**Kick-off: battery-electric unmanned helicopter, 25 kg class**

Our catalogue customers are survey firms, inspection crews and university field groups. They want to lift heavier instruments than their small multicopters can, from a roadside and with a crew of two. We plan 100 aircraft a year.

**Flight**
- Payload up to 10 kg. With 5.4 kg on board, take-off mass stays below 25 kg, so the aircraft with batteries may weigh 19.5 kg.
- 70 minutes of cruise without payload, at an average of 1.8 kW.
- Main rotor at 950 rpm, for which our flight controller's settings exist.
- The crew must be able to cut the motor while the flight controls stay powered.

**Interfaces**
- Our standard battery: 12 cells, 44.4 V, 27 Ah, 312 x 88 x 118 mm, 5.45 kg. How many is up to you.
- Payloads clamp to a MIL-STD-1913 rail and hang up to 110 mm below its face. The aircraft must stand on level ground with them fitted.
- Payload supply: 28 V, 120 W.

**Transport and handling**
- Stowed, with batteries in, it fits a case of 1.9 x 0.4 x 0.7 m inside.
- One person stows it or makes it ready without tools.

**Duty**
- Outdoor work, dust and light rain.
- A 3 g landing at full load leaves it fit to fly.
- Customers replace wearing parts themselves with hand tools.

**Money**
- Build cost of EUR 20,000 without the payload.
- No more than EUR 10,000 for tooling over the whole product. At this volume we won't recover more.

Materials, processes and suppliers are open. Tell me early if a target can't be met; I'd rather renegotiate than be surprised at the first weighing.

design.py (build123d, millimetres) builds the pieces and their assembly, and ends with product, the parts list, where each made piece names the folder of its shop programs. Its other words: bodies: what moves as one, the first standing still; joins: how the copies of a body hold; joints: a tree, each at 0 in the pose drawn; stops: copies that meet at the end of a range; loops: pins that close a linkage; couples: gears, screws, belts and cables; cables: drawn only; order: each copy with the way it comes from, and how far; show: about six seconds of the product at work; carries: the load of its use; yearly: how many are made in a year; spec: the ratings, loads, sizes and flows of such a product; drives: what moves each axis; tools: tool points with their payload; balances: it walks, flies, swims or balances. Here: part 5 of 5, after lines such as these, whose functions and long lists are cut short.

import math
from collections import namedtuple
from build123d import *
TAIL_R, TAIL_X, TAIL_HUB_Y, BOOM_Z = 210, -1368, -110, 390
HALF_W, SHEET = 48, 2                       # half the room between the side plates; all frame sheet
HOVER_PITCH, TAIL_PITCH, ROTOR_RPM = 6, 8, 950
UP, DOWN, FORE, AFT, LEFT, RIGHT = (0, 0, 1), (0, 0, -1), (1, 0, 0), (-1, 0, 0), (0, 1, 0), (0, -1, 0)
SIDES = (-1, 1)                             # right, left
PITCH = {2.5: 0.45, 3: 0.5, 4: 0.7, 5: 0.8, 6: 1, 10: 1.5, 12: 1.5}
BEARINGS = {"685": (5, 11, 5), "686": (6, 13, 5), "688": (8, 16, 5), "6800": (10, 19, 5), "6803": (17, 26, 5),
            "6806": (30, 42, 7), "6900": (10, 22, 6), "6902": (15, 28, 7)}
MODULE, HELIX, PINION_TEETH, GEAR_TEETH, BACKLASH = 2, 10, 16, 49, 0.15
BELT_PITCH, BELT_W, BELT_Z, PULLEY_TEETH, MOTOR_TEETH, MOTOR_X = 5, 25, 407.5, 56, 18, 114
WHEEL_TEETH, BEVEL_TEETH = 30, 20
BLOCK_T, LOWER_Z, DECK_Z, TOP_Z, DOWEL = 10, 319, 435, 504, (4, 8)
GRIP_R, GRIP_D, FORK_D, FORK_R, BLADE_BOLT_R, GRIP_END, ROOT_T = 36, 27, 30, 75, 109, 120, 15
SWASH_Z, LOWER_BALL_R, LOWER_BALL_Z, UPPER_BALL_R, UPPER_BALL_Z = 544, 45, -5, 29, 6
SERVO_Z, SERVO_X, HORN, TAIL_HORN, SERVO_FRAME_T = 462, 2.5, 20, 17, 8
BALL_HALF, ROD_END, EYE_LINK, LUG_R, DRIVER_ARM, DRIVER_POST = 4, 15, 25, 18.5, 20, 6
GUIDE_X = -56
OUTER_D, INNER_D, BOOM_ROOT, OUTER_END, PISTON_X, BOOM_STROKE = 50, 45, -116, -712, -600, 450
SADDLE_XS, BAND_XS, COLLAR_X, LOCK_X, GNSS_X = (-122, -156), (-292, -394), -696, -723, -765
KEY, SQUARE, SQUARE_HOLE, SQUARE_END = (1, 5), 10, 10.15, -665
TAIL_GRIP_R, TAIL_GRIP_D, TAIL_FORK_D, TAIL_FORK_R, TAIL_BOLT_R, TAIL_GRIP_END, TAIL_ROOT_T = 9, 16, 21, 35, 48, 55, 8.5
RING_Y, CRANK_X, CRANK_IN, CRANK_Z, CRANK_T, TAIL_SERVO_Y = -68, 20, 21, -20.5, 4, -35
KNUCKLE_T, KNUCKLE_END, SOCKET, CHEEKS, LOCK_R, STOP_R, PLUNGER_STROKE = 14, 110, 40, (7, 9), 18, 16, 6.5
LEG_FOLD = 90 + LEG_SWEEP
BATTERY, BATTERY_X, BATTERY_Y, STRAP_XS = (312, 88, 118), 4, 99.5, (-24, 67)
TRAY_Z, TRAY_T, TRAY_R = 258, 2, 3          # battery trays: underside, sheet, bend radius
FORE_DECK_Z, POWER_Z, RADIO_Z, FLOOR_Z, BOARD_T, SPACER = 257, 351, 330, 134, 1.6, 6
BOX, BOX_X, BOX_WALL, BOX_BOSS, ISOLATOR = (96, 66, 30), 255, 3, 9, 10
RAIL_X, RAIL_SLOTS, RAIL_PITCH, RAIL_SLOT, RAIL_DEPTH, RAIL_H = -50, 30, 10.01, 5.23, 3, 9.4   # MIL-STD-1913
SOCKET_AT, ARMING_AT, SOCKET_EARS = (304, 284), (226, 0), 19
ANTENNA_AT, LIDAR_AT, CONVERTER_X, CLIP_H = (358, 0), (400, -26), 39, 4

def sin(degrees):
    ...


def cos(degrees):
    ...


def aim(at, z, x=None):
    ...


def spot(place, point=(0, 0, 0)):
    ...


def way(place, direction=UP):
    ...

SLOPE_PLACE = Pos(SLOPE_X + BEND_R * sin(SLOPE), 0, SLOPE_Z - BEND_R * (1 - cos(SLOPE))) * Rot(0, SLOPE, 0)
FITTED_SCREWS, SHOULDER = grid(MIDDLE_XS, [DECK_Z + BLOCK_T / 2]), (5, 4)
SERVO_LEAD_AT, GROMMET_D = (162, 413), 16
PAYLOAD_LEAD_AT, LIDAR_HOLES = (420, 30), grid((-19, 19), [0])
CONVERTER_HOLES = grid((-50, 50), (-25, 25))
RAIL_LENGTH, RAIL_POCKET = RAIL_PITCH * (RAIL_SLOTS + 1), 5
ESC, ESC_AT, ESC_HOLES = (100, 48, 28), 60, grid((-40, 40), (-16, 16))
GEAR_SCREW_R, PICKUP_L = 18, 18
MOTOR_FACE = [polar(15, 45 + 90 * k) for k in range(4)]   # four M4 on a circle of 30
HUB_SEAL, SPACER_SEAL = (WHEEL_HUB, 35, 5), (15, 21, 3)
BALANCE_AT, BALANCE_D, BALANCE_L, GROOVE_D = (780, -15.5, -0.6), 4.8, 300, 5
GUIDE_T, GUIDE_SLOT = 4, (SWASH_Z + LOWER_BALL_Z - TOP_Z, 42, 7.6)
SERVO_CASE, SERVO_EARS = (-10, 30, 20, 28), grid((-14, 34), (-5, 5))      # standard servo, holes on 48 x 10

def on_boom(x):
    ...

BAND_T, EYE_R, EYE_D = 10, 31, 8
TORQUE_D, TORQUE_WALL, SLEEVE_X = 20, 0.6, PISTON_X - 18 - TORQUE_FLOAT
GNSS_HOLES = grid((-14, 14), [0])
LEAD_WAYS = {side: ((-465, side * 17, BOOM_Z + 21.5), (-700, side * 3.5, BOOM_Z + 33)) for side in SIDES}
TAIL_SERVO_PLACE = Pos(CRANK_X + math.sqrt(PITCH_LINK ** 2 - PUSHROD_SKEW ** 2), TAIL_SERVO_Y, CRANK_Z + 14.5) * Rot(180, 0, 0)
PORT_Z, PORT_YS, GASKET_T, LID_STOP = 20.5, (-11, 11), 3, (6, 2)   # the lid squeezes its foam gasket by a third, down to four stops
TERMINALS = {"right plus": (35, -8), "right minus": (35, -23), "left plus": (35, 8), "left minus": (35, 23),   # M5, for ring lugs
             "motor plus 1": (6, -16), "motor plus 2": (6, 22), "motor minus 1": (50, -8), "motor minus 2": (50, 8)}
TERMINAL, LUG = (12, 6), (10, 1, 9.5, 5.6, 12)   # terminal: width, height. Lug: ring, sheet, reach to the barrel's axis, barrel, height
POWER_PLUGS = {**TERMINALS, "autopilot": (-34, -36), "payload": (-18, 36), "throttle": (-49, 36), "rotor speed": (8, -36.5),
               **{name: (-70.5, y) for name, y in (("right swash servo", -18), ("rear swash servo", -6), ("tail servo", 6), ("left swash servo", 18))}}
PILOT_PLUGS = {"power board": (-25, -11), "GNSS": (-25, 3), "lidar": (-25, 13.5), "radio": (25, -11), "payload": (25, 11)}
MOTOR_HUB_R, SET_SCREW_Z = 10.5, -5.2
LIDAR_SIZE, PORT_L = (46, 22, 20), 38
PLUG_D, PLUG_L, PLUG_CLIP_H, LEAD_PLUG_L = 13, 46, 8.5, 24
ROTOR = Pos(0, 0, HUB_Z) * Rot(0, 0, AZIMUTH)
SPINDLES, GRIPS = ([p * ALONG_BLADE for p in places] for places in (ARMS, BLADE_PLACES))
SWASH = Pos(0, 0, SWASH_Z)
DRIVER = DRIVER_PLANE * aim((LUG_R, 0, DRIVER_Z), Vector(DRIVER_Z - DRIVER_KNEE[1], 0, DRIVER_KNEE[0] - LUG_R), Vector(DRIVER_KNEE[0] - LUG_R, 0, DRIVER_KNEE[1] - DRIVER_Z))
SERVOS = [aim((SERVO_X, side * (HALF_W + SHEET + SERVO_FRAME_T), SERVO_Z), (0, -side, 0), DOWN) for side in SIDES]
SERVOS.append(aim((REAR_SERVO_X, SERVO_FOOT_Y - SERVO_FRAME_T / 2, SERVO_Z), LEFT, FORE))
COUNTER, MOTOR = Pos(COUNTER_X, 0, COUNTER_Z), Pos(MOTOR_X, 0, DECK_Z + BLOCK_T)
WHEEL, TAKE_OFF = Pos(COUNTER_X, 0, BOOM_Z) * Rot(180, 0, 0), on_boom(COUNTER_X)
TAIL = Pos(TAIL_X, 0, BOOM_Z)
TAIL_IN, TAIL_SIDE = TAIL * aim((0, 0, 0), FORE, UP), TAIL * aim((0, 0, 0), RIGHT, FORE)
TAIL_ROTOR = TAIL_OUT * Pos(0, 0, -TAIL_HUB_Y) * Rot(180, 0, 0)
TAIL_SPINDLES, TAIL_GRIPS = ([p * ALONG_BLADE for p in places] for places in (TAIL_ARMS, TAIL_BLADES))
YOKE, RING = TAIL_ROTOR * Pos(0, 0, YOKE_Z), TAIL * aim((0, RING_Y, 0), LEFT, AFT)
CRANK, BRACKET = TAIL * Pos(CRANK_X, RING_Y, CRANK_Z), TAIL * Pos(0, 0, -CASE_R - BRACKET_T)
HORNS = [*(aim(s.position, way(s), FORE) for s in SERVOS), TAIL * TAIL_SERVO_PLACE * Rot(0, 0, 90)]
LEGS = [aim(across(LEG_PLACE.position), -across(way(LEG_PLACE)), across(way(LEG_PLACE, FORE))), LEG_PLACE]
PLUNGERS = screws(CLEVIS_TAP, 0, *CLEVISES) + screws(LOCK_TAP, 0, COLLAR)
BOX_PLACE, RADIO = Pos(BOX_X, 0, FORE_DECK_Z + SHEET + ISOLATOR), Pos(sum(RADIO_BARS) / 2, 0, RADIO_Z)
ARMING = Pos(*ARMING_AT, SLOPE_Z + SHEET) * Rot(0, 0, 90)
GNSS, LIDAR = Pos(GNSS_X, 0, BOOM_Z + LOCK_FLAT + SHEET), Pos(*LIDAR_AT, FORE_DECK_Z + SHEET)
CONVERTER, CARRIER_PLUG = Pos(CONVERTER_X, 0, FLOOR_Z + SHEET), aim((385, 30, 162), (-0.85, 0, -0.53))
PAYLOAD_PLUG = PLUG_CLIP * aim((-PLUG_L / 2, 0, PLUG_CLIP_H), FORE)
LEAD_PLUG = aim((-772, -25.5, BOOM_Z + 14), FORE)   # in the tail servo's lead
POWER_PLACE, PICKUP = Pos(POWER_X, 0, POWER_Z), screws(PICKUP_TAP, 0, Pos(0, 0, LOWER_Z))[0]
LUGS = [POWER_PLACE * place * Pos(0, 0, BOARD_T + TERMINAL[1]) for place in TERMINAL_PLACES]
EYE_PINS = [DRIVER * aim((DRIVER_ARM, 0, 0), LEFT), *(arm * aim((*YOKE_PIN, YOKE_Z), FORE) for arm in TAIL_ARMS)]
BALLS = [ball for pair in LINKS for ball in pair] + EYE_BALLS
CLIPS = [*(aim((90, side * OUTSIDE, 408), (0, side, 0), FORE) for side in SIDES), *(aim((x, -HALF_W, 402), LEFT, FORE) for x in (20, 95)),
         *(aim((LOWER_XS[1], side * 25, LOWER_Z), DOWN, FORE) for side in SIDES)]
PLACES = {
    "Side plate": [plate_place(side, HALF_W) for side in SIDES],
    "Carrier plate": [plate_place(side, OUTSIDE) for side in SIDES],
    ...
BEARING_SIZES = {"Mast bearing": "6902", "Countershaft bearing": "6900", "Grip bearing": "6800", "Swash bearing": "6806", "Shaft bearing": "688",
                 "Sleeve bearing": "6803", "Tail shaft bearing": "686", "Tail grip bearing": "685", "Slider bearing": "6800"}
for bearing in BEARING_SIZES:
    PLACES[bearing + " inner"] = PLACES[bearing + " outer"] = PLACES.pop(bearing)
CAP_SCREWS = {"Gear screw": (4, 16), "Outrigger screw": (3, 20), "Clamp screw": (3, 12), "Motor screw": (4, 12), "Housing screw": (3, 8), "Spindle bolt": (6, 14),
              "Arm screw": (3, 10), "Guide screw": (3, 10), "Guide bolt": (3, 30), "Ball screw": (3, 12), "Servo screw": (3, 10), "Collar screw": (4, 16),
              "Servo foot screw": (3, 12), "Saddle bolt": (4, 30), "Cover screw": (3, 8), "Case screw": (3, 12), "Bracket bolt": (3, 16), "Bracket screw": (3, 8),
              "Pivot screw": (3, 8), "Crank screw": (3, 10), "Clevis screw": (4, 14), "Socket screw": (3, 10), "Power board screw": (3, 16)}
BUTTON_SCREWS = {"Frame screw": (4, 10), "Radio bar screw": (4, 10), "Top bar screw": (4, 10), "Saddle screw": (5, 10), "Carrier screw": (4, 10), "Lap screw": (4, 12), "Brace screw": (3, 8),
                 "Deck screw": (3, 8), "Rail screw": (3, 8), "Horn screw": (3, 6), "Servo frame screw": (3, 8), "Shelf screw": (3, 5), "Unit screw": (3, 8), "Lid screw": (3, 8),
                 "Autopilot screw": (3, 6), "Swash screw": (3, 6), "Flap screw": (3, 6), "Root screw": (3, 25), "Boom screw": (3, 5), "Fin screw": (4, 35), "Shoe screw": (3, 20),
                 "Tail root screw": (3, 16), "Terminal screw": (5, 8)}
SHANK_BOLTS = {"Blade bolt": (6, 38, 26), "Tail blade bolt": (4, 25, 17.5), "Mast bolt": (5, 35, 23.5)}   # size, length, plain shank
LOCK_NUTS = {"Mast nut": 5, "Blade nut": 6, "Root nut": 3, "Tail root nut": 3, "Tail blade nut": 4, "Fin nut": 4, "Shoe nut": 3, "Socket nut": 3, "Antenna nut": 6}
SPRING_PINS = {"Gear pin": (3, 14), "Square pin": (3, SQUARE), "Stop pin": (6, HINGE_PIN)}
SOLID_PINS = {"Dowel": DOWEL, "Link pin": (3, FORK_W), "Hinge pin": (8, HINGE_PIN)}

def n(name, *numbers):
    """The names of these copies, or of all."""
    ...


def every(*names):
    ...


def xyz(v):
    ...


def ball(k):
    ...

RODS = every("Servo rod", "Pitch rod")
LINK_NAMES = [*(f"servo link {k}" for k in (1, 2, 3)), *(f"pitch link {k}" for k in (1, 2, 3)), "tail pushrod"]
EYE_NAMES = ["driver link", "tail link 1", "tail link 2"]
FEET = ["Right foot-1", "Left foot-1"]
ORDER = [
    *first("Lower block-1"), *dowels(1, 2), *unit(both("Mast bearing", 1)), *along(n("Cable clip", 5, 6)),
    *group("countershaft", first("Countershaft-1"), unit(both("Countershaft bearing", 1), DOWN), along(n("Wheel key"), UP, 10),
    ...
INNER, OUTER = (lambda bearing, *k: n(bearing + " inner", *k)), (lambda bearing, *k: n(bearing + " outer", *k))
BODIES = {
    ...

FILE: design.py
    "upper swash": every("Upper swash ring", "Swash race", "Snap ring", "Driver post") + INNER("Swash bearing") + ball(8) + ball(10) + ball(12) + ball(15),
    "lower swash": every("Lower swash ring", "Swash washer", "Swash screw") + OUTER("Swash bearing") + ball(2) + ball(4) + ball(6),
    "guide roller": n("Guide roller"),
    **{f"horn {k}": n("Swash servo output", k) + n("Servo horn", k) + n("Horn screw", k) + ball(2 * k - 1) for k in (1, 2, 3)},
    **{name: [RODS[k], *n("Rod end", 2 * k + 1, 2 * k + 2)] for k, name in enumerate(LINK_NAMES)},
    **{name: n("Link eye", k + 1) + n("Rod end", 15 + k) for k, name in enumerate(EYE_NAMES)},
    "driver arm": n("Driver arm") + n("Link pin", 1, 2),
    "take-off": every("Take-off shaft", "Bevel pinion", "Square shaft", "Square pin") + n("Gear pin", 1) + INNER("Shaft bearing", 1, 2),
    "tail boom": every("Inner boom", "Boom key", "Boom piston", "Stop ring", "Tail housing", "Tail case", "Tail cover", "Cover screw", "Case screw", "Crank bracket", "Bracket bolt", "Bracket screw",
                       "Crank bush", "Servo saddle", "Tail servo", "Tail servo screw") + n("Washer", 3) + n("Crank screw") + n("Boom screw", 2, 3, 4)
    + OUTER("Shaft bearing", 3, 4, 5) + OUTER("Sleeve bearing") + OUTER("Tail shaft bearing"),
    "torque tube": every("Spline sleeve", "Torque tube", "Input shaft") + n("Mitre gear", 1) + n("Gear pin", 2) + INNER("Shaft bearing", 3, 4) + INNER("Sleeve bearing"),
    "tail rotor": every("Tail shaft", "Tail hub", "Tail thrust cage") + n("Mitre gear", 2) + n("Gear pin", 3, 4) + n("Washer", 1, 2) + n("Pivot screw", 1, 2)
    + INNER("Shaft bearing", 5) + INNER("Tail shaft bearing") + INNER("Tail grip bearing"),
    **{f"tail blade {k}": [*n("Tail grip", k), *n("Tail cap", k), *n("Tail shim", k), *n("Tail thrust race", k), *n("Tail blade", k), *n("Tail bush", k), *n("Tail blade bolt", k), *n("Tail blade nut", k), *ball(15 + k),
                           *(copy for name in ("Tail doubler", "Tail drag washer", "Tail root screw", "Tail root nut") for copy in n(name, 2 * k - 1, 2 * k)),
                           *OUTER("Tail grip bearing", 2 * k - 1, 2 * k)] for k in (1, 2)},
    "slider": every("Pitch slider", "Pitch yoke") + n("Link pin", 3, 4) + INNER("Slider bearing"),
    "slider ring": every("Slider ring", "Ball stud") + OUTER("Slider bearing"),
    "bellcrank": n("Bellcrank") + ball(14),
    "tail horn": n("Tail servo output") + n("Tail horn") + n("Horn screw", 4) + ball(13),
    **{f"{side} leg": [f"Leg knuckle-{k}", f"Leg tube-{k}", FEET[k - 1], f"Foot screw-{k}"] for k, side in ((1, "right"), (2, "left"))},
    "right leg lock": n("Plunger pin", 1), "left leg lock": n("Plunger pin", 2), "boom lock": n("Plunger pin", 3), "boom clamp": n("Clamp knob"),
}


def joint(name, kind, on, moves, place, axis=UP, **more):
    return {"name": name, "type": kind, "on": on, "moves": moves, "at": xyz(place.position), "axis": xyz(way(place, axis)), **more}


def ball_loop(a, b, k):
    return {"between": [a, b], "type": "ball", "at": xyz(BALLS[k - 1].position), "axis": xyz(way(BALLS[k - 1]))}


SWASH_SERVOS = ["right swash servo", "left swash servo", "rear swash servo"]
JOINTS = [
    joint("main rotor", "hinge", "frame", "rotor", ROTOR, DOWN),
    joint("countershaft", "hinge", "frame", "countershaft", COUNTER),
    joint("motor", "hinge", "frame", "motor rotor", MOTOR),
    joint("take-off", "hinge", "frame", "take-off", TAKE_OFF),
    # The range gives 16.5 degrees of pitch to each side of hover, for collective and cyclic together.
    # The autopilot keeps the swashplate's tilt within 10 degrees, and within 7 toward the tail, and mixes out its 30 degrees of phase.
    # A tip stands 185 over the boom. 7 degrees of tilt are 5.8 of pitch and bring it down 117, or 130 at -3 of collective; even 10 degrees bring it down only 166
    *(joint(SWASH_SERVOS[k], "hinge", "frame", f"horn {k + 1}", aim(HORNS[k].position, RIGHT), range=[-30, 30]) for k in range(3)),
    joint("swash lift", "slide", "rotor", "swash ball", SWASH),
    joint("swash", "ball", "swash ball", "upper swash", SWASH),
    joint("swash bearing", "hinge", "upper swash", "lower swash", SWASH),
    joint("guide roller", "slide", "lower swash", "guide roller", PLACES["Guide roller"][0]),
    *(joint(f"blade pitch {k + 1}", "hinge", "rotor", f"blade {k + 1}", GRIPS[k] * Pos(0, 0, GRIP_R), DOWN) for k in range(3)),
    *(joint(LINK_NAMES[k], "ball", body, LINK_NAMES[k], PLACES["Rod end"][2 * k], FORE) for k, body in enumerate(["horn 1", "horn 2", "horn 3", "blade 1", "blade 2", "blade 3", "tail horn"])),
    joint("driver arm", "hinge", "rotor", "driver arm", DRIVER, LEFT),
    joint("driver link", "hinge", "driver arm", "driver link", EYE_PINS[0]),
    joint("boom lock", "slide", "frame", "boom lock", PLUNGERS[2], range=[0, PLUNGER_STROKE], holds_by=["Plunger pin-3", "Plunger body-3"]),
    joint("boom clamp", "screw", "frame", "boom clamp", PLACES["Clamp knob"][0], pitch=PITCH[5], range=[0, 360], holds_by=["Clamp knob-1", "Lock collar-1"]),
    joint("boom slide", "slide", "frame", "tail boom", on_boom(PISTON_X), DOWN, range=[0, BOOM_STROKE], after={"boom lock": PLUNGER_STROKE, "boom clamp": 360},
          holds_by=["Plunger pin-3", "Inner boom-1"]),
    joint("torque tube", "hinge", "tail boom", "torque tube", TAIL_IN, DOWN),
    joint("tail rotor", "hinge", "tail boom", "tail rotor", TAIL_ROTOR, DOWN),
    joint("tail servo", "hinge", "tail boom", "tail horn", HORNS[3], range=[-12, 17]),   # +26 to -15 degrees of pitch
    joint("bellcrank", "hinge", "tail boom", "bellcrank", CRANK),
    joint("tail slider", "slide", "tail rotor", "slider", YOKE),
    joint("slider ring", "hinge", "slider", "slider ring", RING),
    *(joint(f"tail pitch {k + 1}", "hinge", "tail rotor", f"tail blade {k + 1}", TAIL_GRIPS[k] * Pos(0, 0, TAIL_GRIP_R), DOWN) for k in range(2)),
    *(joint(EYE_NAMES[k], "hinge", "slider", EYE_NAMES[k], EYE_PINS[k]) for k in (1, 2)),
    *(j for k, side in enumerate(("right", "left")) for j in (
        joint(f"{side} leg lock", "slide", "frame", f"{side} leg lock", PLUNGERS[k], range=[0, PLUNGER_STROKE], holds_by=[f"Plunger pin-{k + 1}", f"Plunger body-{k + 1}"]),
        joint(f"{side} leg fold", "hinge", "frame", f"{side} leg", LEGS[k], range=[0, LEG_FOLD], after={f"{side} leg lock": PLUNGER_STROKE}, lifted=True,
              holds_by=[f"Plunger pin-{k + 1}", f"Leg knuckle-{k + 1}"]))),
]
LOOPS = [
    *(ball_loop(LINK_NAMES[k], "lower swash", 2 * k + 2) for k in range(3)),
    *(ball_loop(LINK_NAMES[k], "upper swash", 2 * k + 2) for k in range(3, 6)),
    ball_loop("driver link", "upper swash", 15),
    {"between": ["frame", "guide roller"], "type": "slot", "at": [GUIDE_X - GUIDE_T / 2, 0, SWASH_Z + LOWER_BALL_Z], "axis": AFT, "along": UP},
    ball_loop("tail pushrod", "bellcrank", 14),
    {"between": ["bellcrank", "slider ring"], "type": "slot", "at": xyz(spot(CRANK, (-CRANK_X, 0, CRANK_T / 2))), "axis": FORE, "along": UP},
    *(ball_loop(EYE_NAMES[k], f"tail blade {k}", 15 + k) for k in (1, 2)),
    {"between": ["take-off", "torque tube"], "type": "slot", "at": [SLEEVE_X - 15, 0, BOOM_Z + SQUARE / 2], "axis": UP, "along": FORE},
]
# What each bearing is pressed into, and onto; its other ring slides on and is shut in between shoulders, or is bonded
SEATS = {"Mast bearing": (["Lower block-1", "Top block-1"], []), "Countershaft bearing": ([], ["Countershaft-1"] * 2),
         "Grip bearing": (n("Blade grip", 1, 1, 2, 2, 3, 3), []), "Swash bearing": (n("Lower swash ring"), []),
         "Shaft bearing": (["Take-off housing-1"] * 2 + ["Tail housing-1"] * 2 + ["Tail cover-1"], []), "Sleeve bearing": (n("Boom piston"), []),
         "Tail shaft bearing": (n("Tail case"), []), "Tail grip bearing": (n("Tail grip", 1, 1, 2, 2), [])}


def joined(how, these, those):
    return [[a, b, how] for a, b in zip(these, those)]


JOINS = [
    *(j for bearing, (housings, shafts) in SEATS.items() for j in joined("press", OUTER(bearing), housings) + joined("press", INNER(bearing), shafts)),
    # Spring pins are drawn as fitted, at the size of their holes
    *joined("press", every("Gear pin", "Square pin"), ["Take-off shaft-1", "Input shaft-1", "Tail shaft-1", "Tail shaft-1", "Take-off shaft-1"]),
    *joined("press", n("Gear pin"), ["Bevel pinion-1", "Mitre gear-1", "Mitre gear-2", "Tail hub-1"]),
    *joined("press", n("Dowel"), (n("Lower block", 1, 1) + n("Top block") + n("Bevel case", 1, 1) + n("Boom saddle", 2, 4)) * 2),
    *joined("press", every("Flap bush", "Hub seal", "Spacer seal"), n("Spindle") + n("Bevel case", 1, 1)),
    *joined("press", every("Battery plug", "Arming plug"), every("Battery socket", "Arming socket")),   # their sprung contacts hold them
    *joined("press", n("Link pin"), n("Driver arm", 1, 1) + n("Pitch yoke", 1, 1)), *joined("press", every("Hinge pin", "Stop pin"), n("Leg clevis") * 2),
    *joined("press", n("Sprag clutch") * 2, n("Clutch pulley", 1, 1) + n("Countershaft", 1, 1)),   # the clutches stand engaged; they overrun in autorotation
    *joined("press", every("Swash race", "Driver bush", "Mast plug"), every("Upper swash ring", "Rotor hub", "Mast")),
    *joined("glue", INNER("Swash bearing") + INNER("Slider bearing") + OUTER("Slider bearing") + every("Pitch yoke", "Motor pulley"),   # retaining compound
            every("Upper swash ring", "Pitch slider", "Slider ring", "Pitch slider", "Motor rotor")),
    *joined("glue", every("Balance rod", "Rod potting", "Root bush", "Trim weight", "Tail bush"), n("Main blade") * 3 + n("Main blade", 1, 1, 2, 2, 3, 3) + n("Tail blade")),
    *joined("glue", every("Cable clip", "Plug clip"), n("Side plate", 1, 2, 1, 1) + n("Lower block", 1, 1) + n("Carrier plate", 1)),
    *joined("snap", every("Grommet", "Edge trim", "Long edge trim", "Floor edge trim", "Eye liner", "Snap ring"),
            n("Side plate") + n("Fore deck") + n("Side plate", 1, 2, 1) + every("Carrier floor", "Boom band", "Upper swash ring")),
    *joined("clamp", every("Plug clip", "Lock collar", "Boom band", "Boom saddle"), ["Payload plug-1"] + ["Outer boom-1"] * 3 + ["Boom sleeve-1"] * 4),
    *joined("solder", n("Power terminal"), n("Power board") * len(TERMINALS)),
    *joined("glue", every("Fin fairing", "Boom sleeve", "Boom piston", "Stop ring", "Servo saddle"), ["Outer boom-1"] * 2 + ["Inner boom-1"] * 3),
    *joined("glue", every("Spline sleeve", "Input shaft", "Boom key"), ["Torque tube-1", "Torque tube-1", "Inner boom-1"]),
    *joined("glue", every("Grip cap", "Tail cap"), every("Blade grip", "Tail grip")),
    *joined("glue", every("Root doubler", "Tail doubler"), n("Main blade", 1, 1, 2, 2, 3, 3) + n("Tail blade", 1, 1, 2, 2)),
    *joined("glue", every("Drag washer", "Tail drag washer"), every("Root doubler", "Tail doubler")), *joined("glue", n("Leg tube"), n("Leg knuckle")),
    *joined("tie", n("Battery strap"), n("Battery", 1, 1, 2, 2)),   # each strap goes round pack and tray, is cinched through its buckle and closes by hook and loop
]

AL, AL_SHEET, AL_HARD, STEEL = "aluminium 6061-T6", "aluminium 5052-H32", "aluminium 7075-T6", "alloy steel 42CrMo4"
BLACK, BRIGHT, RED, OLIVE = "#1c1c1a anodised aluminium", "anodised aluminium", "#8e2a30 paint", "#27281f paint"
MADE = {
    (AL, BLACK): ["Side plate", "Carrier plate", "Frame bar", "Carrier bar", "Fore deck", "Carrier floor", "Payload rail", "Lower block", "Middle block", "Top block", "Motor mount",
                  "Bevel case", "Root doubler", "Servo frame", "Outer boom", "Inner boom", "Boom saddle", "Take-off housing", "Tail housing", "Lock collar", "Antenna shelf", "Tail case", "Tail cover",
                  "Crank bracket", "Avionics box", "Box lid", "Cross brace", "Cross beam", "Outrigger", "Boom sleeve", "Tail doubler"],
    (AL, BRIGHT): ["Mast sleeve", "Boom band", "Square shaft", "Torque tube"],
    (AL_SHEET, BLACK): ["Battery tray", "Controller tray"],
    (AL_HARD, BLACK): ["Gear hub", "Rotor hub", "Blade grip", "Pitch arm", "Upper swash ring", "Lower swash ring", "Driver arm", "Tail grip", "Pitch yoke",
                       "Slider ring", "Bellcrank", "Leg clevis", "Leg knuckle", "Leg tube", "Input shaft"],
    ("case-hardening steel 16MnCr5", "blackened steel"): ["Countershaft"],
    (STEEL, "blackened steel"): ["Take-off shaft", "Tail hub", "Mast", "Spindle", "Flap pin", "Tail shaft"],
    ("stainless steel 303", "stainless steel"): ["Link eye", "Servo rod", "Pitch rod", "Step washer", "Clutch spacer", "Guide sleeve"],
    ("stainless steel 304", "stainless steel"): ["Boom key"],
    ("brass C360", "brass"): ["Pitch slider", "Crank bush", "Guide roller"],
    ("acetal (POM)", "black plastic"): ["Main gear", "Swash guide"],
    ("spruce", "#1c1c1a paint"): ["Tail blade"], ("phenolic laminate", "brown plastic"): ["Boom piston", "Stop ring"], ("PA6", "black plastic"): ["Spline sleeve"],
    ("spruce", OLIVE): ["Main blade"], ("plywood", OLIVE): ["Fin"],
    ("PA12", OLIVE): ["Fin fairing"], ("PA12", "black plastic"): ["Nose cap", "Servo saddle", "Right foot", "Left foot", "Fin shoe", "Terminal guard"],
    ("foam", "black rubber"): ["Box gasket"], ("rubber NBR", "black rubber"): ["Grip cap", "Tail cap"], ("FR4", "green"): ["Power board", "Autopilot board"],
}


def female(points, d, depth, direction=UP, pitch=None):
    return [{"male": False, "d": d, "pitch": pitch or PITCH[d], "from": xyz(p), "to": xyz(Vector(p) + Vector(direction) * depth)} for p in points]


def male(d, start, end, pitch=None):
    return [{"male": True, "d": d, "pitch": pitch or PITCH[d], "from": [0, 0, start], "to": [0, 0, end]}]


def bought(name, material, finish, grams=None, threads=None):
    return {"bought": name, "material": material, "finish": finish, **({"grams": grams} if grams else {}), **({"threads": threads} if threads else {})}


MOTOR_NAME = "sensorless brushless outrunner motor 5535, 270 rpm/V, 44.4 V, 4400 W continuous, 6000 W peak, speed by commutation"
SERVO_NAME, TAIL_SERVO_NAME = "brushless servo 40 x 20, 8 V, 2.4 N m, 25T spline, with position sensor", "brushless tail servo 40 x 20, 8 V, 2.1 N m, 25T spline, with position sensor"
PLUNGER_NAME, ROD_END_NAME = "spring index plunger M10, hardened pin 6, with rest position", "rod end bearing M3 female, bore 3, wide ball for 28 degrees, thread lock"
NUT_SCREWS = ("Root screw", "Tail root screw", "Fin screw", "Shoe screw", "Socket screw")
BOUGHT = {
    **{name: {"bought": f"{standard} M{d}x{length}" + ("" if name in NUT_SCREWS else " nylon patch" if name == "Unit screw" else " thread lock")}
       for standard, sizes in (("ISO4762", CAP_SCREWS), ("ISO7380", BUTTON_SCREWS)) for name, (d, length) in sizes.items()},
    **{name: bought(f"socket head fitted bolt M{d} x {length}, plain shank {shank}, class 12.9", STEEL, "blackened steel", None, male(d, -shank, -length)) for name, (d, length, shank) in SHANK_BOLTS.items()},
    **{name: {"bought": "ISO2338 %dx%d" % size} for name, size in SOLID_PINS.items()},
    **{name: {"bought": f"ISO10511 M{d}"} for name, d in LOCK_NUTS.items()},
    **{name: bought("coiled spring pin ISO 8750 %d x %d" % size, "stainless spring steel 301", "stainless steel") for name, size in SPRING_PINS.items()},
    # Rubber seals keep each bearing's grease in and the rain out; the 688 also close both gear cases
    **{f"{name} {which}": bought("sealed ball bearing %s 2RS, %d x %d x %d" % (size, *BEARINGS[size]), "steel", "steel")
       for name, size in BEARING_SIZES.items() for which in ("inner", "outer")},
    "Fitted screw": bought("socket head shoulder screw %d x %d, M4 x 8, thread lock" % SHOULDER, STEEL, "blackened steel", None, male(4, -SHOULDER[1], -SHOULDER[1] - 8)),
    "Tray screw": {"bought": "ISO10642 M3x8 nylon patch"}, "Fairing screw": {"bought": "TAPPING 2.9x6.5"}, "Mast washer": {"bought": "ISO7089 M5"},
    "Mast shim": bought("shim ring DIN 988 15 x 21, picked from 0.1 to 1", "steel", "steel"), "Snap ring": bought("snap ring for bores SB 26, 1.2 thick", "spring steel", "blackened steel"),
    **{name: bought(f"self-adhesive shim washer {size}, picked from 0.1 to 0.6", "PA6", "black plastic") for name, size in (("Drag washer", "6.2 x 22"), ("Tail drag washer", "4.2 x 14"))},
    "Balance rod": bought(f"tungsten alloy rod {BALANCE_D} x {BALANCE_L}, 18 g/cm3", "tungsten", "steel", 98), "Eye liner": bought("rubber grommet 6 x 8 for a wall of 10", "rubber EPDM", "black rubber"),
    "Power terminal": bought("solder-in screw terminal REDCUBE M5, 85 A", "brass", "steel", None, female([(0, 0, 0)], 5, TERMINAL[1])),
    "Ring lug": bought("right-angle crimp ring lug M5, 10 AWG", "copper", "steel"),
    "Nose screw": {"bought": "TAPPING 2.9x9.5"}, "Foot screw": {"bought": "TAPPING 2.9x9.5"}, "Tail servo screw": {"bought": "TAPPING 2.9x9.5"}, "Pulley set screw": {"bought": "ISO4026 M4x6 thread lock"},
    "Gear sleeve": bought("steel spacer sleeve 4.2 x 6 x 8", "steel", "zinc steel"), "Gear washer": {"bought": "ISO7089 M4"},
    "Washer": {"bought": "ISO7089 M3"}, "Swash washer": {"bought": "ISO7089 M3"},
    "Box socket": bought("sealed panel socket M12, keyed, with leads", "PA6", "black plastic", 5, male(12, 0, -8) + male(12, 12, 3.5, 1)),
    "Box plug": bought("sealed cable plug M12, keyed", "PA6", "black plastic", 9, female([(0, 0, 3.5)], 12, 8.5, UP, 1)),
    "Box vent": bought("screw-in membrane vent M6 with its seal", "PA6", "black plastic", 1, male(6, 0, -4)),
    "Grommet": bought("rubber grommet for a 16 hole in 2 mm sheet", "rubber EPDM", "black rubber"),
    **{name: bought(f"self-adhesive cable clip, {d}", "PA6", "black plastic") for name, d in (("Cable clip", 3.6), ("Plug clip", PLUG_D))},
    **{name: bought("rubber grommet strip for 2 mm sheet, cut to length", "rubber EPDM", "black rubber") for name in ("Edge trim", "Long edge trim", "Floor edge trim")},
    "Root bush": bought("steel spacer sleeve 6.1 x 8 x 17.5", "stainless steel 303", "stainless steel"), "Driver bush": bought("plastic plain bearing 3 x 4.5 x 6", "PA6-GF30", "grey plastic"),
    "Tail bush": bought("steel spacer sleeve 4.1 x 6 x 11", "stainless steel 303", "stainless steel"), "Flap bush": bought("PTFE-lined wrapped plain bearing 6 x 8 x 15", "steel", "steel"),
    "Damper": bought("rubber head damper 10 x 18 x 8, 85 Shore A", "rubber NBR", "black rubber"), "Flap washer": bought("washer ISO 7093-1 M3", "steel", "zinc steel"),
    "Rod potting": bought("filled epoxy resin, poured", "epoxy", OLIVE, 4), "Trim weight": bought("epoxy resin filled with tungsten to suit, poured", "epoxy", OLIVE, 3),
    **{name: bought("radial shaft seal %d x %d x %d" % size, "rubber NBR", "black rubber", grams) for name, size, grams in (("Hub seal", HUB_SEAL, 7), ("Spacer seal", SPACER_SEAL, 2))},
    "Wheel key": bought("parallel key DIN 6885 A 4 x 4 x 10", "steel", "steel"), "Speed pickup": bought("Hall gear-tooth sensor M5, 5 V, open collector, thread lock", "brass", "steel", 5, male(5, 0, -PICKUP_L)),
    "Driver post": bought("hexagon standoff M3 x 6, male and female, thread lock", "stainless steel 303", "stainless steel", None, male(3, 0, -5) + female([(0, 0, DRIVER_POST)], 3, 5, DOWN)),
    "Spindle washer": bought("hardened washer ISO 7093-1 M6, 300 HV", "steel", "steel"), "Grip shim": bought("shim ring 14 x 18 x 0.5", "steel", "steel"), "Tail shim": bought("shim ring 8 x 10.5 x 0.5", "steel", "steel"),
    "Mast plug": bought("round tube plug 15 x 2", "LDPE", "black plastic"), "Board spacer": bought("nylon spacer 3.2 x 7 x 6", "PA6", "black plastic"),
    **{name: bought("thrust ball bearing F10-18M, 10 x 18 x 5.5", "steel", "steel") for name in ("Thrust race", "Thrust cage")},
    **{name: bought("thrust ball bearing F5-12M, 5 x 12 x 4", "steel", "steel") for name in ("Tail thrust race", "Tail thrust cage")},
    **{name: bought("plastic spherical plain bearing igubal EGLM-15, 15 E10 x 26 x 12, 18 degrees of tilt", "PA6-GF30", "grey plastic") for name in ("Swash ball", "Swash race")},
    "Sprag clutch": bought("sprag clutch CSK12, 12 x 32 x 10, 9.3 N m", "steel", "steel", 40),
    "Bevel wheel": bought("bevel gear, module 1, 30 teeth, hardened, bore 13 with keyway", "steel", "blackened steel"), "Bevel pinion": bought("bevel gear, module 1, 20 teeth, hardened", "steel", "blackened steel"),
    "Mitre gear": bought("mitre gear, module 1, 20 teeth, hardened", "steel", "blackened steel"),
    "Belt": bought("high-power toothed belt HTD 550-5M-25", "rubber", "black rubber", 50),
    "Clutch pulley": bought("webbed pulley HTD 56-5M-25, finish-bored 32", AL_HARD, BLACK),
    "Motor pulley": bought("flanged pulley HTD 18-5M-25, bore 10", AL_HARD, BRIGHT, None, female([(MOTOR_HUB_R, 0, SET_SCREW_Z)], 4, 5.5, AFT)),
    "Motor stator": bought(MOTOR_NAME, "steel", "copper", 520, female(MOTOR_FACE, 4, 7)), "Motor rotor": bought(MOTOR_NAME, "steel", "#34352f paint", 340), "Motor cap": bought(MOTOR_NAME, AL, RED, 40),
    "Rod end": bought(ROD_END_NAME, "steel", "blackened steel", None, female([(ROD_END, 0, 0)], 3, 8, AFT)), "Rod ball": bought(ROD_END_NAME, "steel", "steel"),
    "Ball stud": bought("ball stud 5.5, M3 x 4, thread lock", "steel", "steel", None, male(3, 0, -4)),
    "Swash servo": bought(SERVO_NAME, AL, "#3a3358 paint", 71), "Swash servo output": bought(SERVO_NAME, "steel", "steel", 2, female([(0, 0, 13)], 3, 6, DOWN)),
    "Tail servo": bought(TAIL_SERVO_NAME, AL, BLACK, 67), "Tail servo output": bought(TAIL_SERVO_NAME, "steel", "steel", 2, female([(0, 0, 13)], 3, 6, DOWN)),
    **{name: bought(f"servo arm, 25T spline, M3 at {reach}", AL, BRIGHT, None, female([(reach, 0, 10.5)], 3, 4)) for name, reach in (("Servo horn", HORN), ("Tail horn", TAIL_HORN))},
    "Plunger body": bought(PLUNGER_NAME, "stainless steel 303", "blackened steel", None, male(10, 0, -CHEEKS[1])), "Plunger pin": bought(PLUNGER_NAME, "steel", "black plastic", 11),
    "Clamp knob": bought("star knob 22 with stud M5 x 16, nylon patch", "steel", "black plastic", 7, male(5, 0, -16)),
    "Battery": bought("lithium-ion battery pack 12S, 44.4 V, 27 Ah, 1200 Wh, with protection, fuse and thermistor", "ABS", "#1f211a plastic", 5450),
    "Battery strap": bought("hook-and-loop battery strap with buckle, 20 x 600", "fabric", "#30312c plastic", 16),
    **{name: bought("anti-spark connector pair QS9-S, 160 A continuous, panel socket", "PA6", "black plastic", 18) for name in ("Battery socket", "Battery plug")},
    **{name: bought("arming switch: QS9-S socket with loop plug, 160 A continuous", "PA6", "#e0c030 plastic", 19) for name in ("Arming socket", "Arming plug")},
    "Speed controller": bought("brushless speed controller with governor, 12S, 160 A", AL, "#b4b2b0 paint", 260, female(ESC_HOLES, 3, 7)),
    "Radio": bought("data link radio module 2.4 GHz, 5 V, 8 W", AL, BLACK, 190), "Whip antenna": bought("swivel whip antenna 2.4 GHz, bulkhead M6", "TPU", "black plastic", 30, male(6, 10, 0)),
    "GNSS antenna": bought("GNSS receiver with antenna and compass, 5 V", "ASA", "black plastic", 35, female(GNSS_HOLES, 3, 7)),
    "Lidar": bought("lidar altimeter, 5 V", "ABS", "black plastic", 18, female(LIDAR_HOLES, 3, 7)),
    "Payload converter": bought("sealed DC-DC converter, 48 V to 28 V, 150 W", AL, BLACK, 330, female(CONVERTER_HOLES, 3, 7)),
    "Payload plug": bought("circular payload plug, 8 pins, keyed", "PA6", "black plastic", 12), "Carrier connector": bought("in-line circular connector, 4 pins, keyed, both halves", "PA6", "black plastic", 18),
    "Lead plug": bought("in-line servo connector, 3 pins, 8 A, locking, both halves", "PA6", "black plastic", 3),
    "Isolator": bought("rubber vibration isolator 10 x 10, M3 male and female", "steel", "black rubber", 3, male(3, ISOLATOR, ISOLATOR + 6) + female([(0, 0, 0)], 3, 6.5)),
}

def cable(d, finish, *points, body="frame"):
    """Each point is a place and the way that the cable runs there; a name switches to that body."""
    through = []
    for point in points:
        if isinstance(point, str):
            body = point
        else:
            through.append([body, xyz(point[0]), xyz(Vector(point[1]).normalized())])
    return {"d": d, "finish": finish, "through": through}


def power_plug(name, z=0):
    return spot(PLACES["Power board"][0], (*POWER_PLUGS[name], BOARD_T + z))


def in_lug(name, above=-5):
    """A place on the axis of a lug's barrel, so far above its mouth."""
    return spot(LUGS[list(TERMINALS).index(name)], (LUG[2], 0, LUG[4] + above))


def into_box(end, y):
    """The end of a lead in its plug at the box's front (1) or rear (-1)."""
    return spot(BOX_PLACE, (end * (BOX[0] / 2 + PORT_L), y, PORT_Z)), (-end, 0, 0)


def in_box(name, d, end, y):
    """From a socket in the box's wall down to a plug of the autopilot."""
    return cable(d, SHEATH, (spot(BOX_PLACE, (end * (BOX[0] / 2 - 8), y, PORT_Z)), (-end, 0, 0)), (spot(BOX_PLACE, (*PILOT_PLUGS[name], BOX_BOSS + BOARD_T + 1)), (-end, 0, -1.4)))


def on_slope(u, y, height, direction):
    return spot(SLOPE_PLACE, (u, y, height)), way(SLOPE_PLACE, direction)


def beside_boom(x, r, degrees, twist=0):
    """A place r from the boom's axis, so many degrees from straight down toward the left; the cable runs forward and winds by twist."""
    return (x, r * sin(degrees), BOOM_Z - r * cos(degrees)), (1, twist * cos(degrees), twist * sin(degrees))


def battery_leads(side, pole, finish):
    y, z = side * (HALF_W + SHEET + 6.5), SOCKET_AT[1] + 5 * pole
    lug = ("left " if side > 0 else "right ") + ("plus" if pole > 0 else "minus")
    over = [((293, side * 25, 371), (-0.45, -side * 0.2, 1)), ((266, side * 14, 394), (-1, -side * 0.4, 0))] if pole > 0 else [((297, side * 36, 367), (-0.45, 0, 1)), ((275, side * 34.5, 389), (-1, -side * 0.1, 0))]
    return [cable(6.5, finish, ((BATTERY_X + BATTERY[0] / 2 + 4, side * (BATTERY_Y + 7 * pole), TRAY_Z + TRAY_T + 82), FORE), ((192, side * (90 + 6 * pole), 312), (0.3, -side * 0.3, -1)),
                  ((226, side * (66 + 2 * pole), z + 1), (1, -side * 0.4, -0.15)), ((SOCKET_AT[0] - 34, y, z), FORE)),
            cable(4, finish, ((SOCKET_AT[0] + 12, y, z), FORE), ((338, y, z + 2), (1, 0, 0.1)), ((352, side * 43, z + 4), (0, -side, 0.1)), ((338, side * (31 - pole), z + 7), (-1, 0, 0.25)),
                  ((311 + 2.5 * pole, side * (32 - 3 * pole), 322), UP), *over, (in_lug(lug, 3), DOWN), (in_lug(lug), DOWN))]


def in_clip(k):
    return spot(CLIPS[k - 1], (0, 0, CLIP_H)), FORE


def along_boom(side, r):
    """Through the fin's fairing, round to the underside of the boom, through both bands' eyes r from its axis, and under the saddles to a clip."""
    front, rear = LEAD_WAYS[side]
    turns = [(-447, 28, 118, -0.95), (-432, 29, 75, -1.5), (-419, r, 32, -1.3)]
    return [(rear, FORE), beside_boom(-670, 33, side * 174), beside_boom(-600, 31, side * 160, -side * 0.12), beside_boom(-540, 27.6, side * 142), (front, FORE),
            *(beside_boom(x, radius, side * degrees, side * twist) for x, radius, degrees, twist in turns), beside_boom(BAND_XS[1] - 7, r, 0), beside_boom(BAND_XS[1] + 7, r, 0),
            beside_boom(sum(BAND_XS) / 2, r + 3, 0), beside_boom(BAND_XS[0] - 7, r, 0), beside_boom(BAND_XS[0] + 7, r, 0), beside_boom(-165, r + 5, side * 5), ((-104, side * 19, 321), (1, side * 0.25, -0.55)), ((-72, side * 25, 313), FORE), in_clip(5 + (side > 0))]


def motor_leads(k):
    """One of the two pairs of leads in parallel: plus through the right plate to the arming socket, minus from the speed controller."""
    plus, minus, side = f"motor plus {k}", f"motor minus {k}", SIDES[k - 1]
    over = [((245, -29, 386), (0.3, -1, 0))] if k == 1 else [((238, 2, 394), (-0.1, -1, 0)), ((237, -30, 385), (0, -1, -0.8))]
    return [cable(4, RED_WIRE, (in_lug(plus), UP), (in_lug(plus, 2), UP), *over, ((245 - 7 * side, -51, 371), (0.1, -1, -0.2)), ((249 - 5 * side, -72, 396), (-0.1, -0.1, 1)),
                  ((229 - 2 * side, -50, 445), (-0.25, 1, 0.25)), (spot(ARMING, (-12, 6 + 2 * side, 6.5)), LEFT)),
            cable(4, SHEATH, on_slope(ESC_AT + ESC[0] / 2, 8 + 2.2 * side, 14, FORE), ((351, 7 + 2.2 * side, 361), (0, -0.05, -1)), ((334, 5 + 3 * side, 344), AFT),
                  ((308, side * 6, 362), (-0.4, side * 0.1, 1)), ((288, side * 11, 384), (-1, side * 0.4, 0)), (in_lug(minus, 1), DOWN), (in_lug(minus), DOWN))]


def swash_servo_lead(side, name):
    plug = power_plug(name)
    return cable(2.5, SHEATH, (spot(SERVOS[side > 0], (SERVO_CASE[1], 0, -24)), DOWN), ((35, side * 62, 404), (1, -side * 0.4, 0)), in_clip(1 + (side > 0)), ((140, side * 58, 413), FORE),
                 ((SERVO_LEAD_AT[0], side * 49, SERVO_LEAD_AT[1]), (0.2, -side, 0)), ((plug.X, plug.Y, 380), DOWN), (plug, DOWN))


# Supply: two 12S packs in parallel, 44.4 V (50.4 V full), each fused inside, each through a 160 A connector and thin-wall 10 AWG leads to 85 A screw terminals of its own on the power board.
#   Motor rail, 44.4 V: 40 A in cruise; 80 A in hover with 10 kg, 99 A on empty packs; 135 A peak, at 40 N m and 39 V. It runs through the shunts, two 85 A terminals and two
#   10 AWG leads a pole, and the 160 A arming plug (pulled, it cuts the motor and leaves the servos live) to the 160 A speed controller.
#   The motor gives 3530 W at 30 N m and 4770 W at 40, with the tail rotor and the gears' losses.
#   Servo rail, 8 V, 5 A and 16 A peak: a step-down converter on the power board behind a 5 A fuse, then a 5 A chip fuse and an 8 A plug for each servo.
#   Avionics rail, 5 V, 3 A: another, behind a 2 A fuse. On the autopilot board each of GNSS, lidar and radio has a fast fuse, and a capacitor carries the processor while it clears; the speed pickup is fed through 100 ohms.
#   Payload rail: 44.4 V through a 5 A fuse to the payload converter, whose black lead gives 28 V, 5.4 A, at the payload plug. The red lead into that plug brings the trigger
#   and a serial port, which is the autopilot's service port too, straight from the carrier connector and the autopilot.
#   The three fuses on the packs' bus are ceramic, 6.3 x 32, and break 10 kA at 125 V DC; the packs can drive 2.5 kA.
# The heavy leads end in right-angle ring lugs under M5 screws.
# Motor: three leads from the speed controller, which reads its speed by commutation; the throttle lead comes from the power board.
# Servos, each with its own position sensor: a three-core lead from the power board, pulses from the autopilot through the twelve-core link.
#   The tail servo's lead lies outside the booms, clear of the shaft, and hangs in a loop when the inner boom is pushed in
# Sensors: two gyro and accelerometer chips and the barometer on the autopilot board; GNSS with compass, lidar and radio on 5 V and a serial port each (GNSS and lidar share a plug);
#   the rotor's speed pickup on 5 V, through the power board and the link to a timer input.
RED_WIRE, SHEATH = "#a8202c rubber", "black rubber"
CABLES = [
    *(lead for side in SIDES for pole, finish in ((1, RED_WIRE), (-1, SHEATH)) for lead in battery_leads(side, pole, finish)),
    *motor_leads(1), *motor_leads(2),
    cable(5, RED_WIRE, (spot(ARMING, (-12, -6, 6.5)), RIGHT), ((252, -34, 445), (1, -0.2, -0.2)), on_slope(40, -37, 8, FORE), on_slope(112, -37, 12, FORE),
          on_slope(129, -20, 13, LEFT), on_slope(ESC_AT + ESC[0] / 2, -3, 14, AFT)),
    *(cable(5, SHEATH, on_slope(ESC_AT - ESC[0] / 2, y, 16, AFT), ((236, y, 457), AFT), ((212, y, 457), AFT), ((172, y, 450), (-1, 0, -0.1)),
            ((MOTOR_X + math.sqrt(32 ** 2 - y ** 2), y, DECK_Z + BLOCK_T + 3.5), AFT)) for y in (-6, 0, 6)),
    cable(2.5, SHEATH, on_slope(ESC_AT + ESC[0] / 2, 18, 14, FORE), ((354, 22, 360), (0, 0.2, -1)), ((325, 38, 348), (-1, 0.3, 0.1)), ((215, 42, 378), AFT), (power_plug("throttle"), DOWN)),
    swash_servo_lead(-1, "right swash servo"), swash_servo_lead(1, "left swash servo"),
    cable(2.5, SHEATH, (spot(SERVOS[2], (SERVO_CASE[1], 0, -24)), FORE), ((-17, -43, 444), (0.15, 0, -1)), in_clip(3), in_clip(4), ((125, -36, 394), (1, 0.6, -0.2)),
          (power_plug("rear swash servo", z=22), DOWN), (power_plug("rear swash servo"), DOWN)),
    cable(2.5, SHEATH, "tail boom", (spot(TAIL * TAIL_SERVO_PLACE, (SERVO_CASE[1], 0, -24)), FORE), beside_boom(TAIL_X + 170, 26, -120), "frame", (LEAD_PLUG.position, FORE)),
    cable(2.5, SHEATH, (spot(LEAD_PLUG, (0, 0, LEAD_PLUG_L)), FORE), beside_boom(-722, 33.5, -152, -0.65), *along_boom(-1, EYE_R + 1.5), ((40, -20, 314), (1, 0.15, 0.1)), ((100, -8, 345), (1, 0.25, 0.7)),
          ((140, 4, 384), (1, 0.1, 0.1)), (power_plug("tail servo", z=16), DOWN), (power_plug("tail servo"), DOWN)),
    cable(2.5, SHEATH, (spot(PICKUP, (0, 0, 9)), DOWN), ((5, 8, 298), (1, -0.4, 0)), ((105, -26, 345), (1, -0.2, 0.7)), ((165, -41, 385), FORE), (power_plug("rotor speed", z=14), DOWN),
          (power_plug("rotor speed"), DOWN)),
    cable(5.5, SHEATH, (power_plug("autopilot"), UP), ((168, -35, 377), AFT), ((143, -28, 350), (0, 0.25, -1)), ((145, -15, 314), (0.1, 0.2, -1)), into_box(-1, PORT_YS[0])),
    cable(2.8, SHEATH, ((GNSS_X + 25, 0, BOOM_Z + 35), FORE), *along_boom(1, EYE_R - 1.3), ((40, 22, 312), (1, -0.1, -0.15)), into_box(-1, PORT_YS[1] + 1.5)),
    cable(2.8, SHEATH, (spot(LIDAR, (-LIDAR_SIZE[0] / 2, 0, 10)), AFT), ((335, -39, 271), AFT), ((200, -39, 271), AFT), ((160, -27, 273), (-1, 0.7, 0.1)), ((146, -4, 281), (0, 1, 0.3)),
          into_box(-1, PORT_YS[1] - 1.5)),
    cable(4.5, SHEATH, (spot(RADIO, (2, PORT_YS[0], -24)), DOWN), into_box(1, PORT_YS[0])),
    in_box("power board", 5, -1, PORT_YS[0]), in_box("GNSS", 2.5, -1, PORT_YS[1] - 1.5), in_box("lidar", 2.5, -1, PORT_YS[1] + 1.5), in_box("radio", 3, 1, PORT_YS[0]), in_box("payload", 2.5, 1, PORT_YS[1]),
    cable(2.8, SHEATH, (spot(RADIO, (10, 0, -24)), DOWN), ((*ANTENNA_AT, FORE_DECK_Z + 10), DOWN)),
    cable(5, RED_WIRE, (power_plug("payload"), UP), ((178, 30, 383), AFT), ((143, 34, 345), DOWN), ((146, 24, 215), DOWN), (spot(CONVERTER, (58, 18, 36)), AFT)),
    cable(6.5, RED_WIRE, (spot(PAYLOAD_PLUG, (0, 0, PLUG_L)) - (0, 0, 2.2), FORE), ((118, -61, 118), (0.6, 0, -1)), ((152, -50, 101), (1, 0.6, 0)), ((198, -19, 135), (0.05, 0.3, 1)),
          ((230, 8, 194), (1, 0.4, 0.1)), ((272, 20, 175), (1, 0.2, -0.7)), ((318, 29, 137), (1, 0.05, -0.55)), (spot(CARRIER_PLUG, (0, 0, PLUG_L)), way(CARRIER_PLUG, DOWN))),
    cable(5, SHEATH, (CARRIER_PLUG.position, way(CARRIER_PLUG, DOWN)), ((432, 30, 222), UP), ((*PAYLOAD_LEAD_AT, FORE_DECK_Z + 1), (-0.45, 0, 1)), ((378, 17, 288), (-1, -0.25, 0.1)),
          into_box(1, PORT_YS[1])),
    cable(4, SHEATH, (spot(CONVERTER, (58, -20, 22)), FORE), ((170, -26, 153), FORE), ((204, -33, 135), (0, -0.15, -1)), ((160, -64, 86), (-1, -0.3, 0)), ((124, -69, 118), (-0.35, 0.1, 1)),
          (spot(PAYLOAD_PLUG, (0, 0, PLUG_L)) + (0, 0, 3.2), AFT)),
]

product = {
    "name": "Electric unmanned helicopter",
    "yearly": 100,
    "pieces": {**{name: {"folder": name.lower().replace(" ", "_").replace("-", "_"), "material": material, "finish": finish} for (material, finish), names in MADE.items() for name in names}, **BOUGHT},
    "bodies": BODIES, "joins": JOINS, "joints": JOINTS, "loops": LOOPS,
    "couples": [{"follows": "countershaft", "drive": "main rotor", "ratio": GEAR_TEETH / PINION_TEETH, "between": ["Countershaft-1", "Main gear-1"]},
                {"follows": "motor", "drive": "countershaft", "between": ["Motor pulley-1", "Clutch pulley-1"], "belt": "Belt-1"},
                {"follows": "take-off", "drive": "countershaft", "ratio": WHEEL_TEETH / BEVEL_TEETH, "between": ["Bevel pinion-1", "Bevel wheel-1"]},
                {"follows": "tail rotor", "drive": "torque tube", "ratio": 1, "between": ["Mitre gear-2", "Mitre gear-1"]}],
    "stops": [{"joint": "boom slide", "at": 0, "between": ["Stop ring-1", "Lock collar-1"]}, {"joint": "boom slide", "at": BOOM_STROKE, "between": ["Boom piston-1", "Take-off housing-1"]},
              *({"joint": f"{side} leg fold", "at": at, "between": [f"Leg knuckle-{k}", f"Stop pin-{k}"]} for k, side in ((1, "right"), (2, "left")) for at in (0, LEG_FOLD))],
    "drives": [{"joint": "main rotor", "by": ["Motor stator-1", "Motor rotor-1"], "rated": 30, "peak": 40, "speed": 6 * ROTOR_RPM},
               *({"joint": name, "by": [f"Swash servo-{k + 1}", f"Swash servo output-{k + 1}"], "rated": 0.8, "peak": 2.4, "speed": 750} for k, name in enumerate(SWASH_SERVOS)),
               {"joint": "tail servo", "by": ["Tail servo-1", "Tail servo output-1"], "rated": 0.7, "peak": 2.1, "speed": 1000}],
    "tools": [{"on": "Payload rail-1", "at": [RAIL_X + RAIL_LENGTH / 2, 0, FLOOR_Z - RAIL_H], "payload_kg": 10}],
    "carries": [{"on": ["Payload rail-1"], "newtons": 98}],   # 10 kg at the highest take-off mass
    "balances": True, "cables": CABLES, "order": ORDER,
    "show": [{"move": {"main rotor": 360}, "seconds": 1.5},
             {"move": {"main rotor": 900, **{name: 14 for name in SWASH_SERVOS}, "tail servo": -10}, "seconds": 1.5, "steady": True},
             {"move": {"main rotor": 1440, "right swash servo": -8, "left swash servo": -8, "rear swash servo": 24, "tail servo": 12}, "seconds": 1.5, "steady": True},
             {"move": {"main rotor": 1980, "right swash servo": 18, "left swash servo": -14, "rear swash servo": 2, "tail servo": 0}, "seconds": 1.5, "steady": True}],
    "spec": {"grams": 19500, "volts": 44.4, "watts": 1800, "run_hours": 1.17, "use": "vehicle, outdoor", "rpm": ROTOR_RPM,
             # the rotor's peak torque, a main and a tail blade's pull, and a foot's and the fin's share of a 3 g landing
             "loads": [{"joint": "main rotor", "newton_metres": 40}, {"on": "Blade bolt-1", "newtons": 2650, "way": xyz(way(GRIPS[0]))},
                       {"on": "Tail blade bolt-1", "newtons": 620, "way": xyz(way(TAIL_GRIPS[0]))}, {"on": "Left foot-1", "newtons": 330, "way": UP}, {"on": "Fin shoe-1", "newtons": 240, "way": UP}]},
}
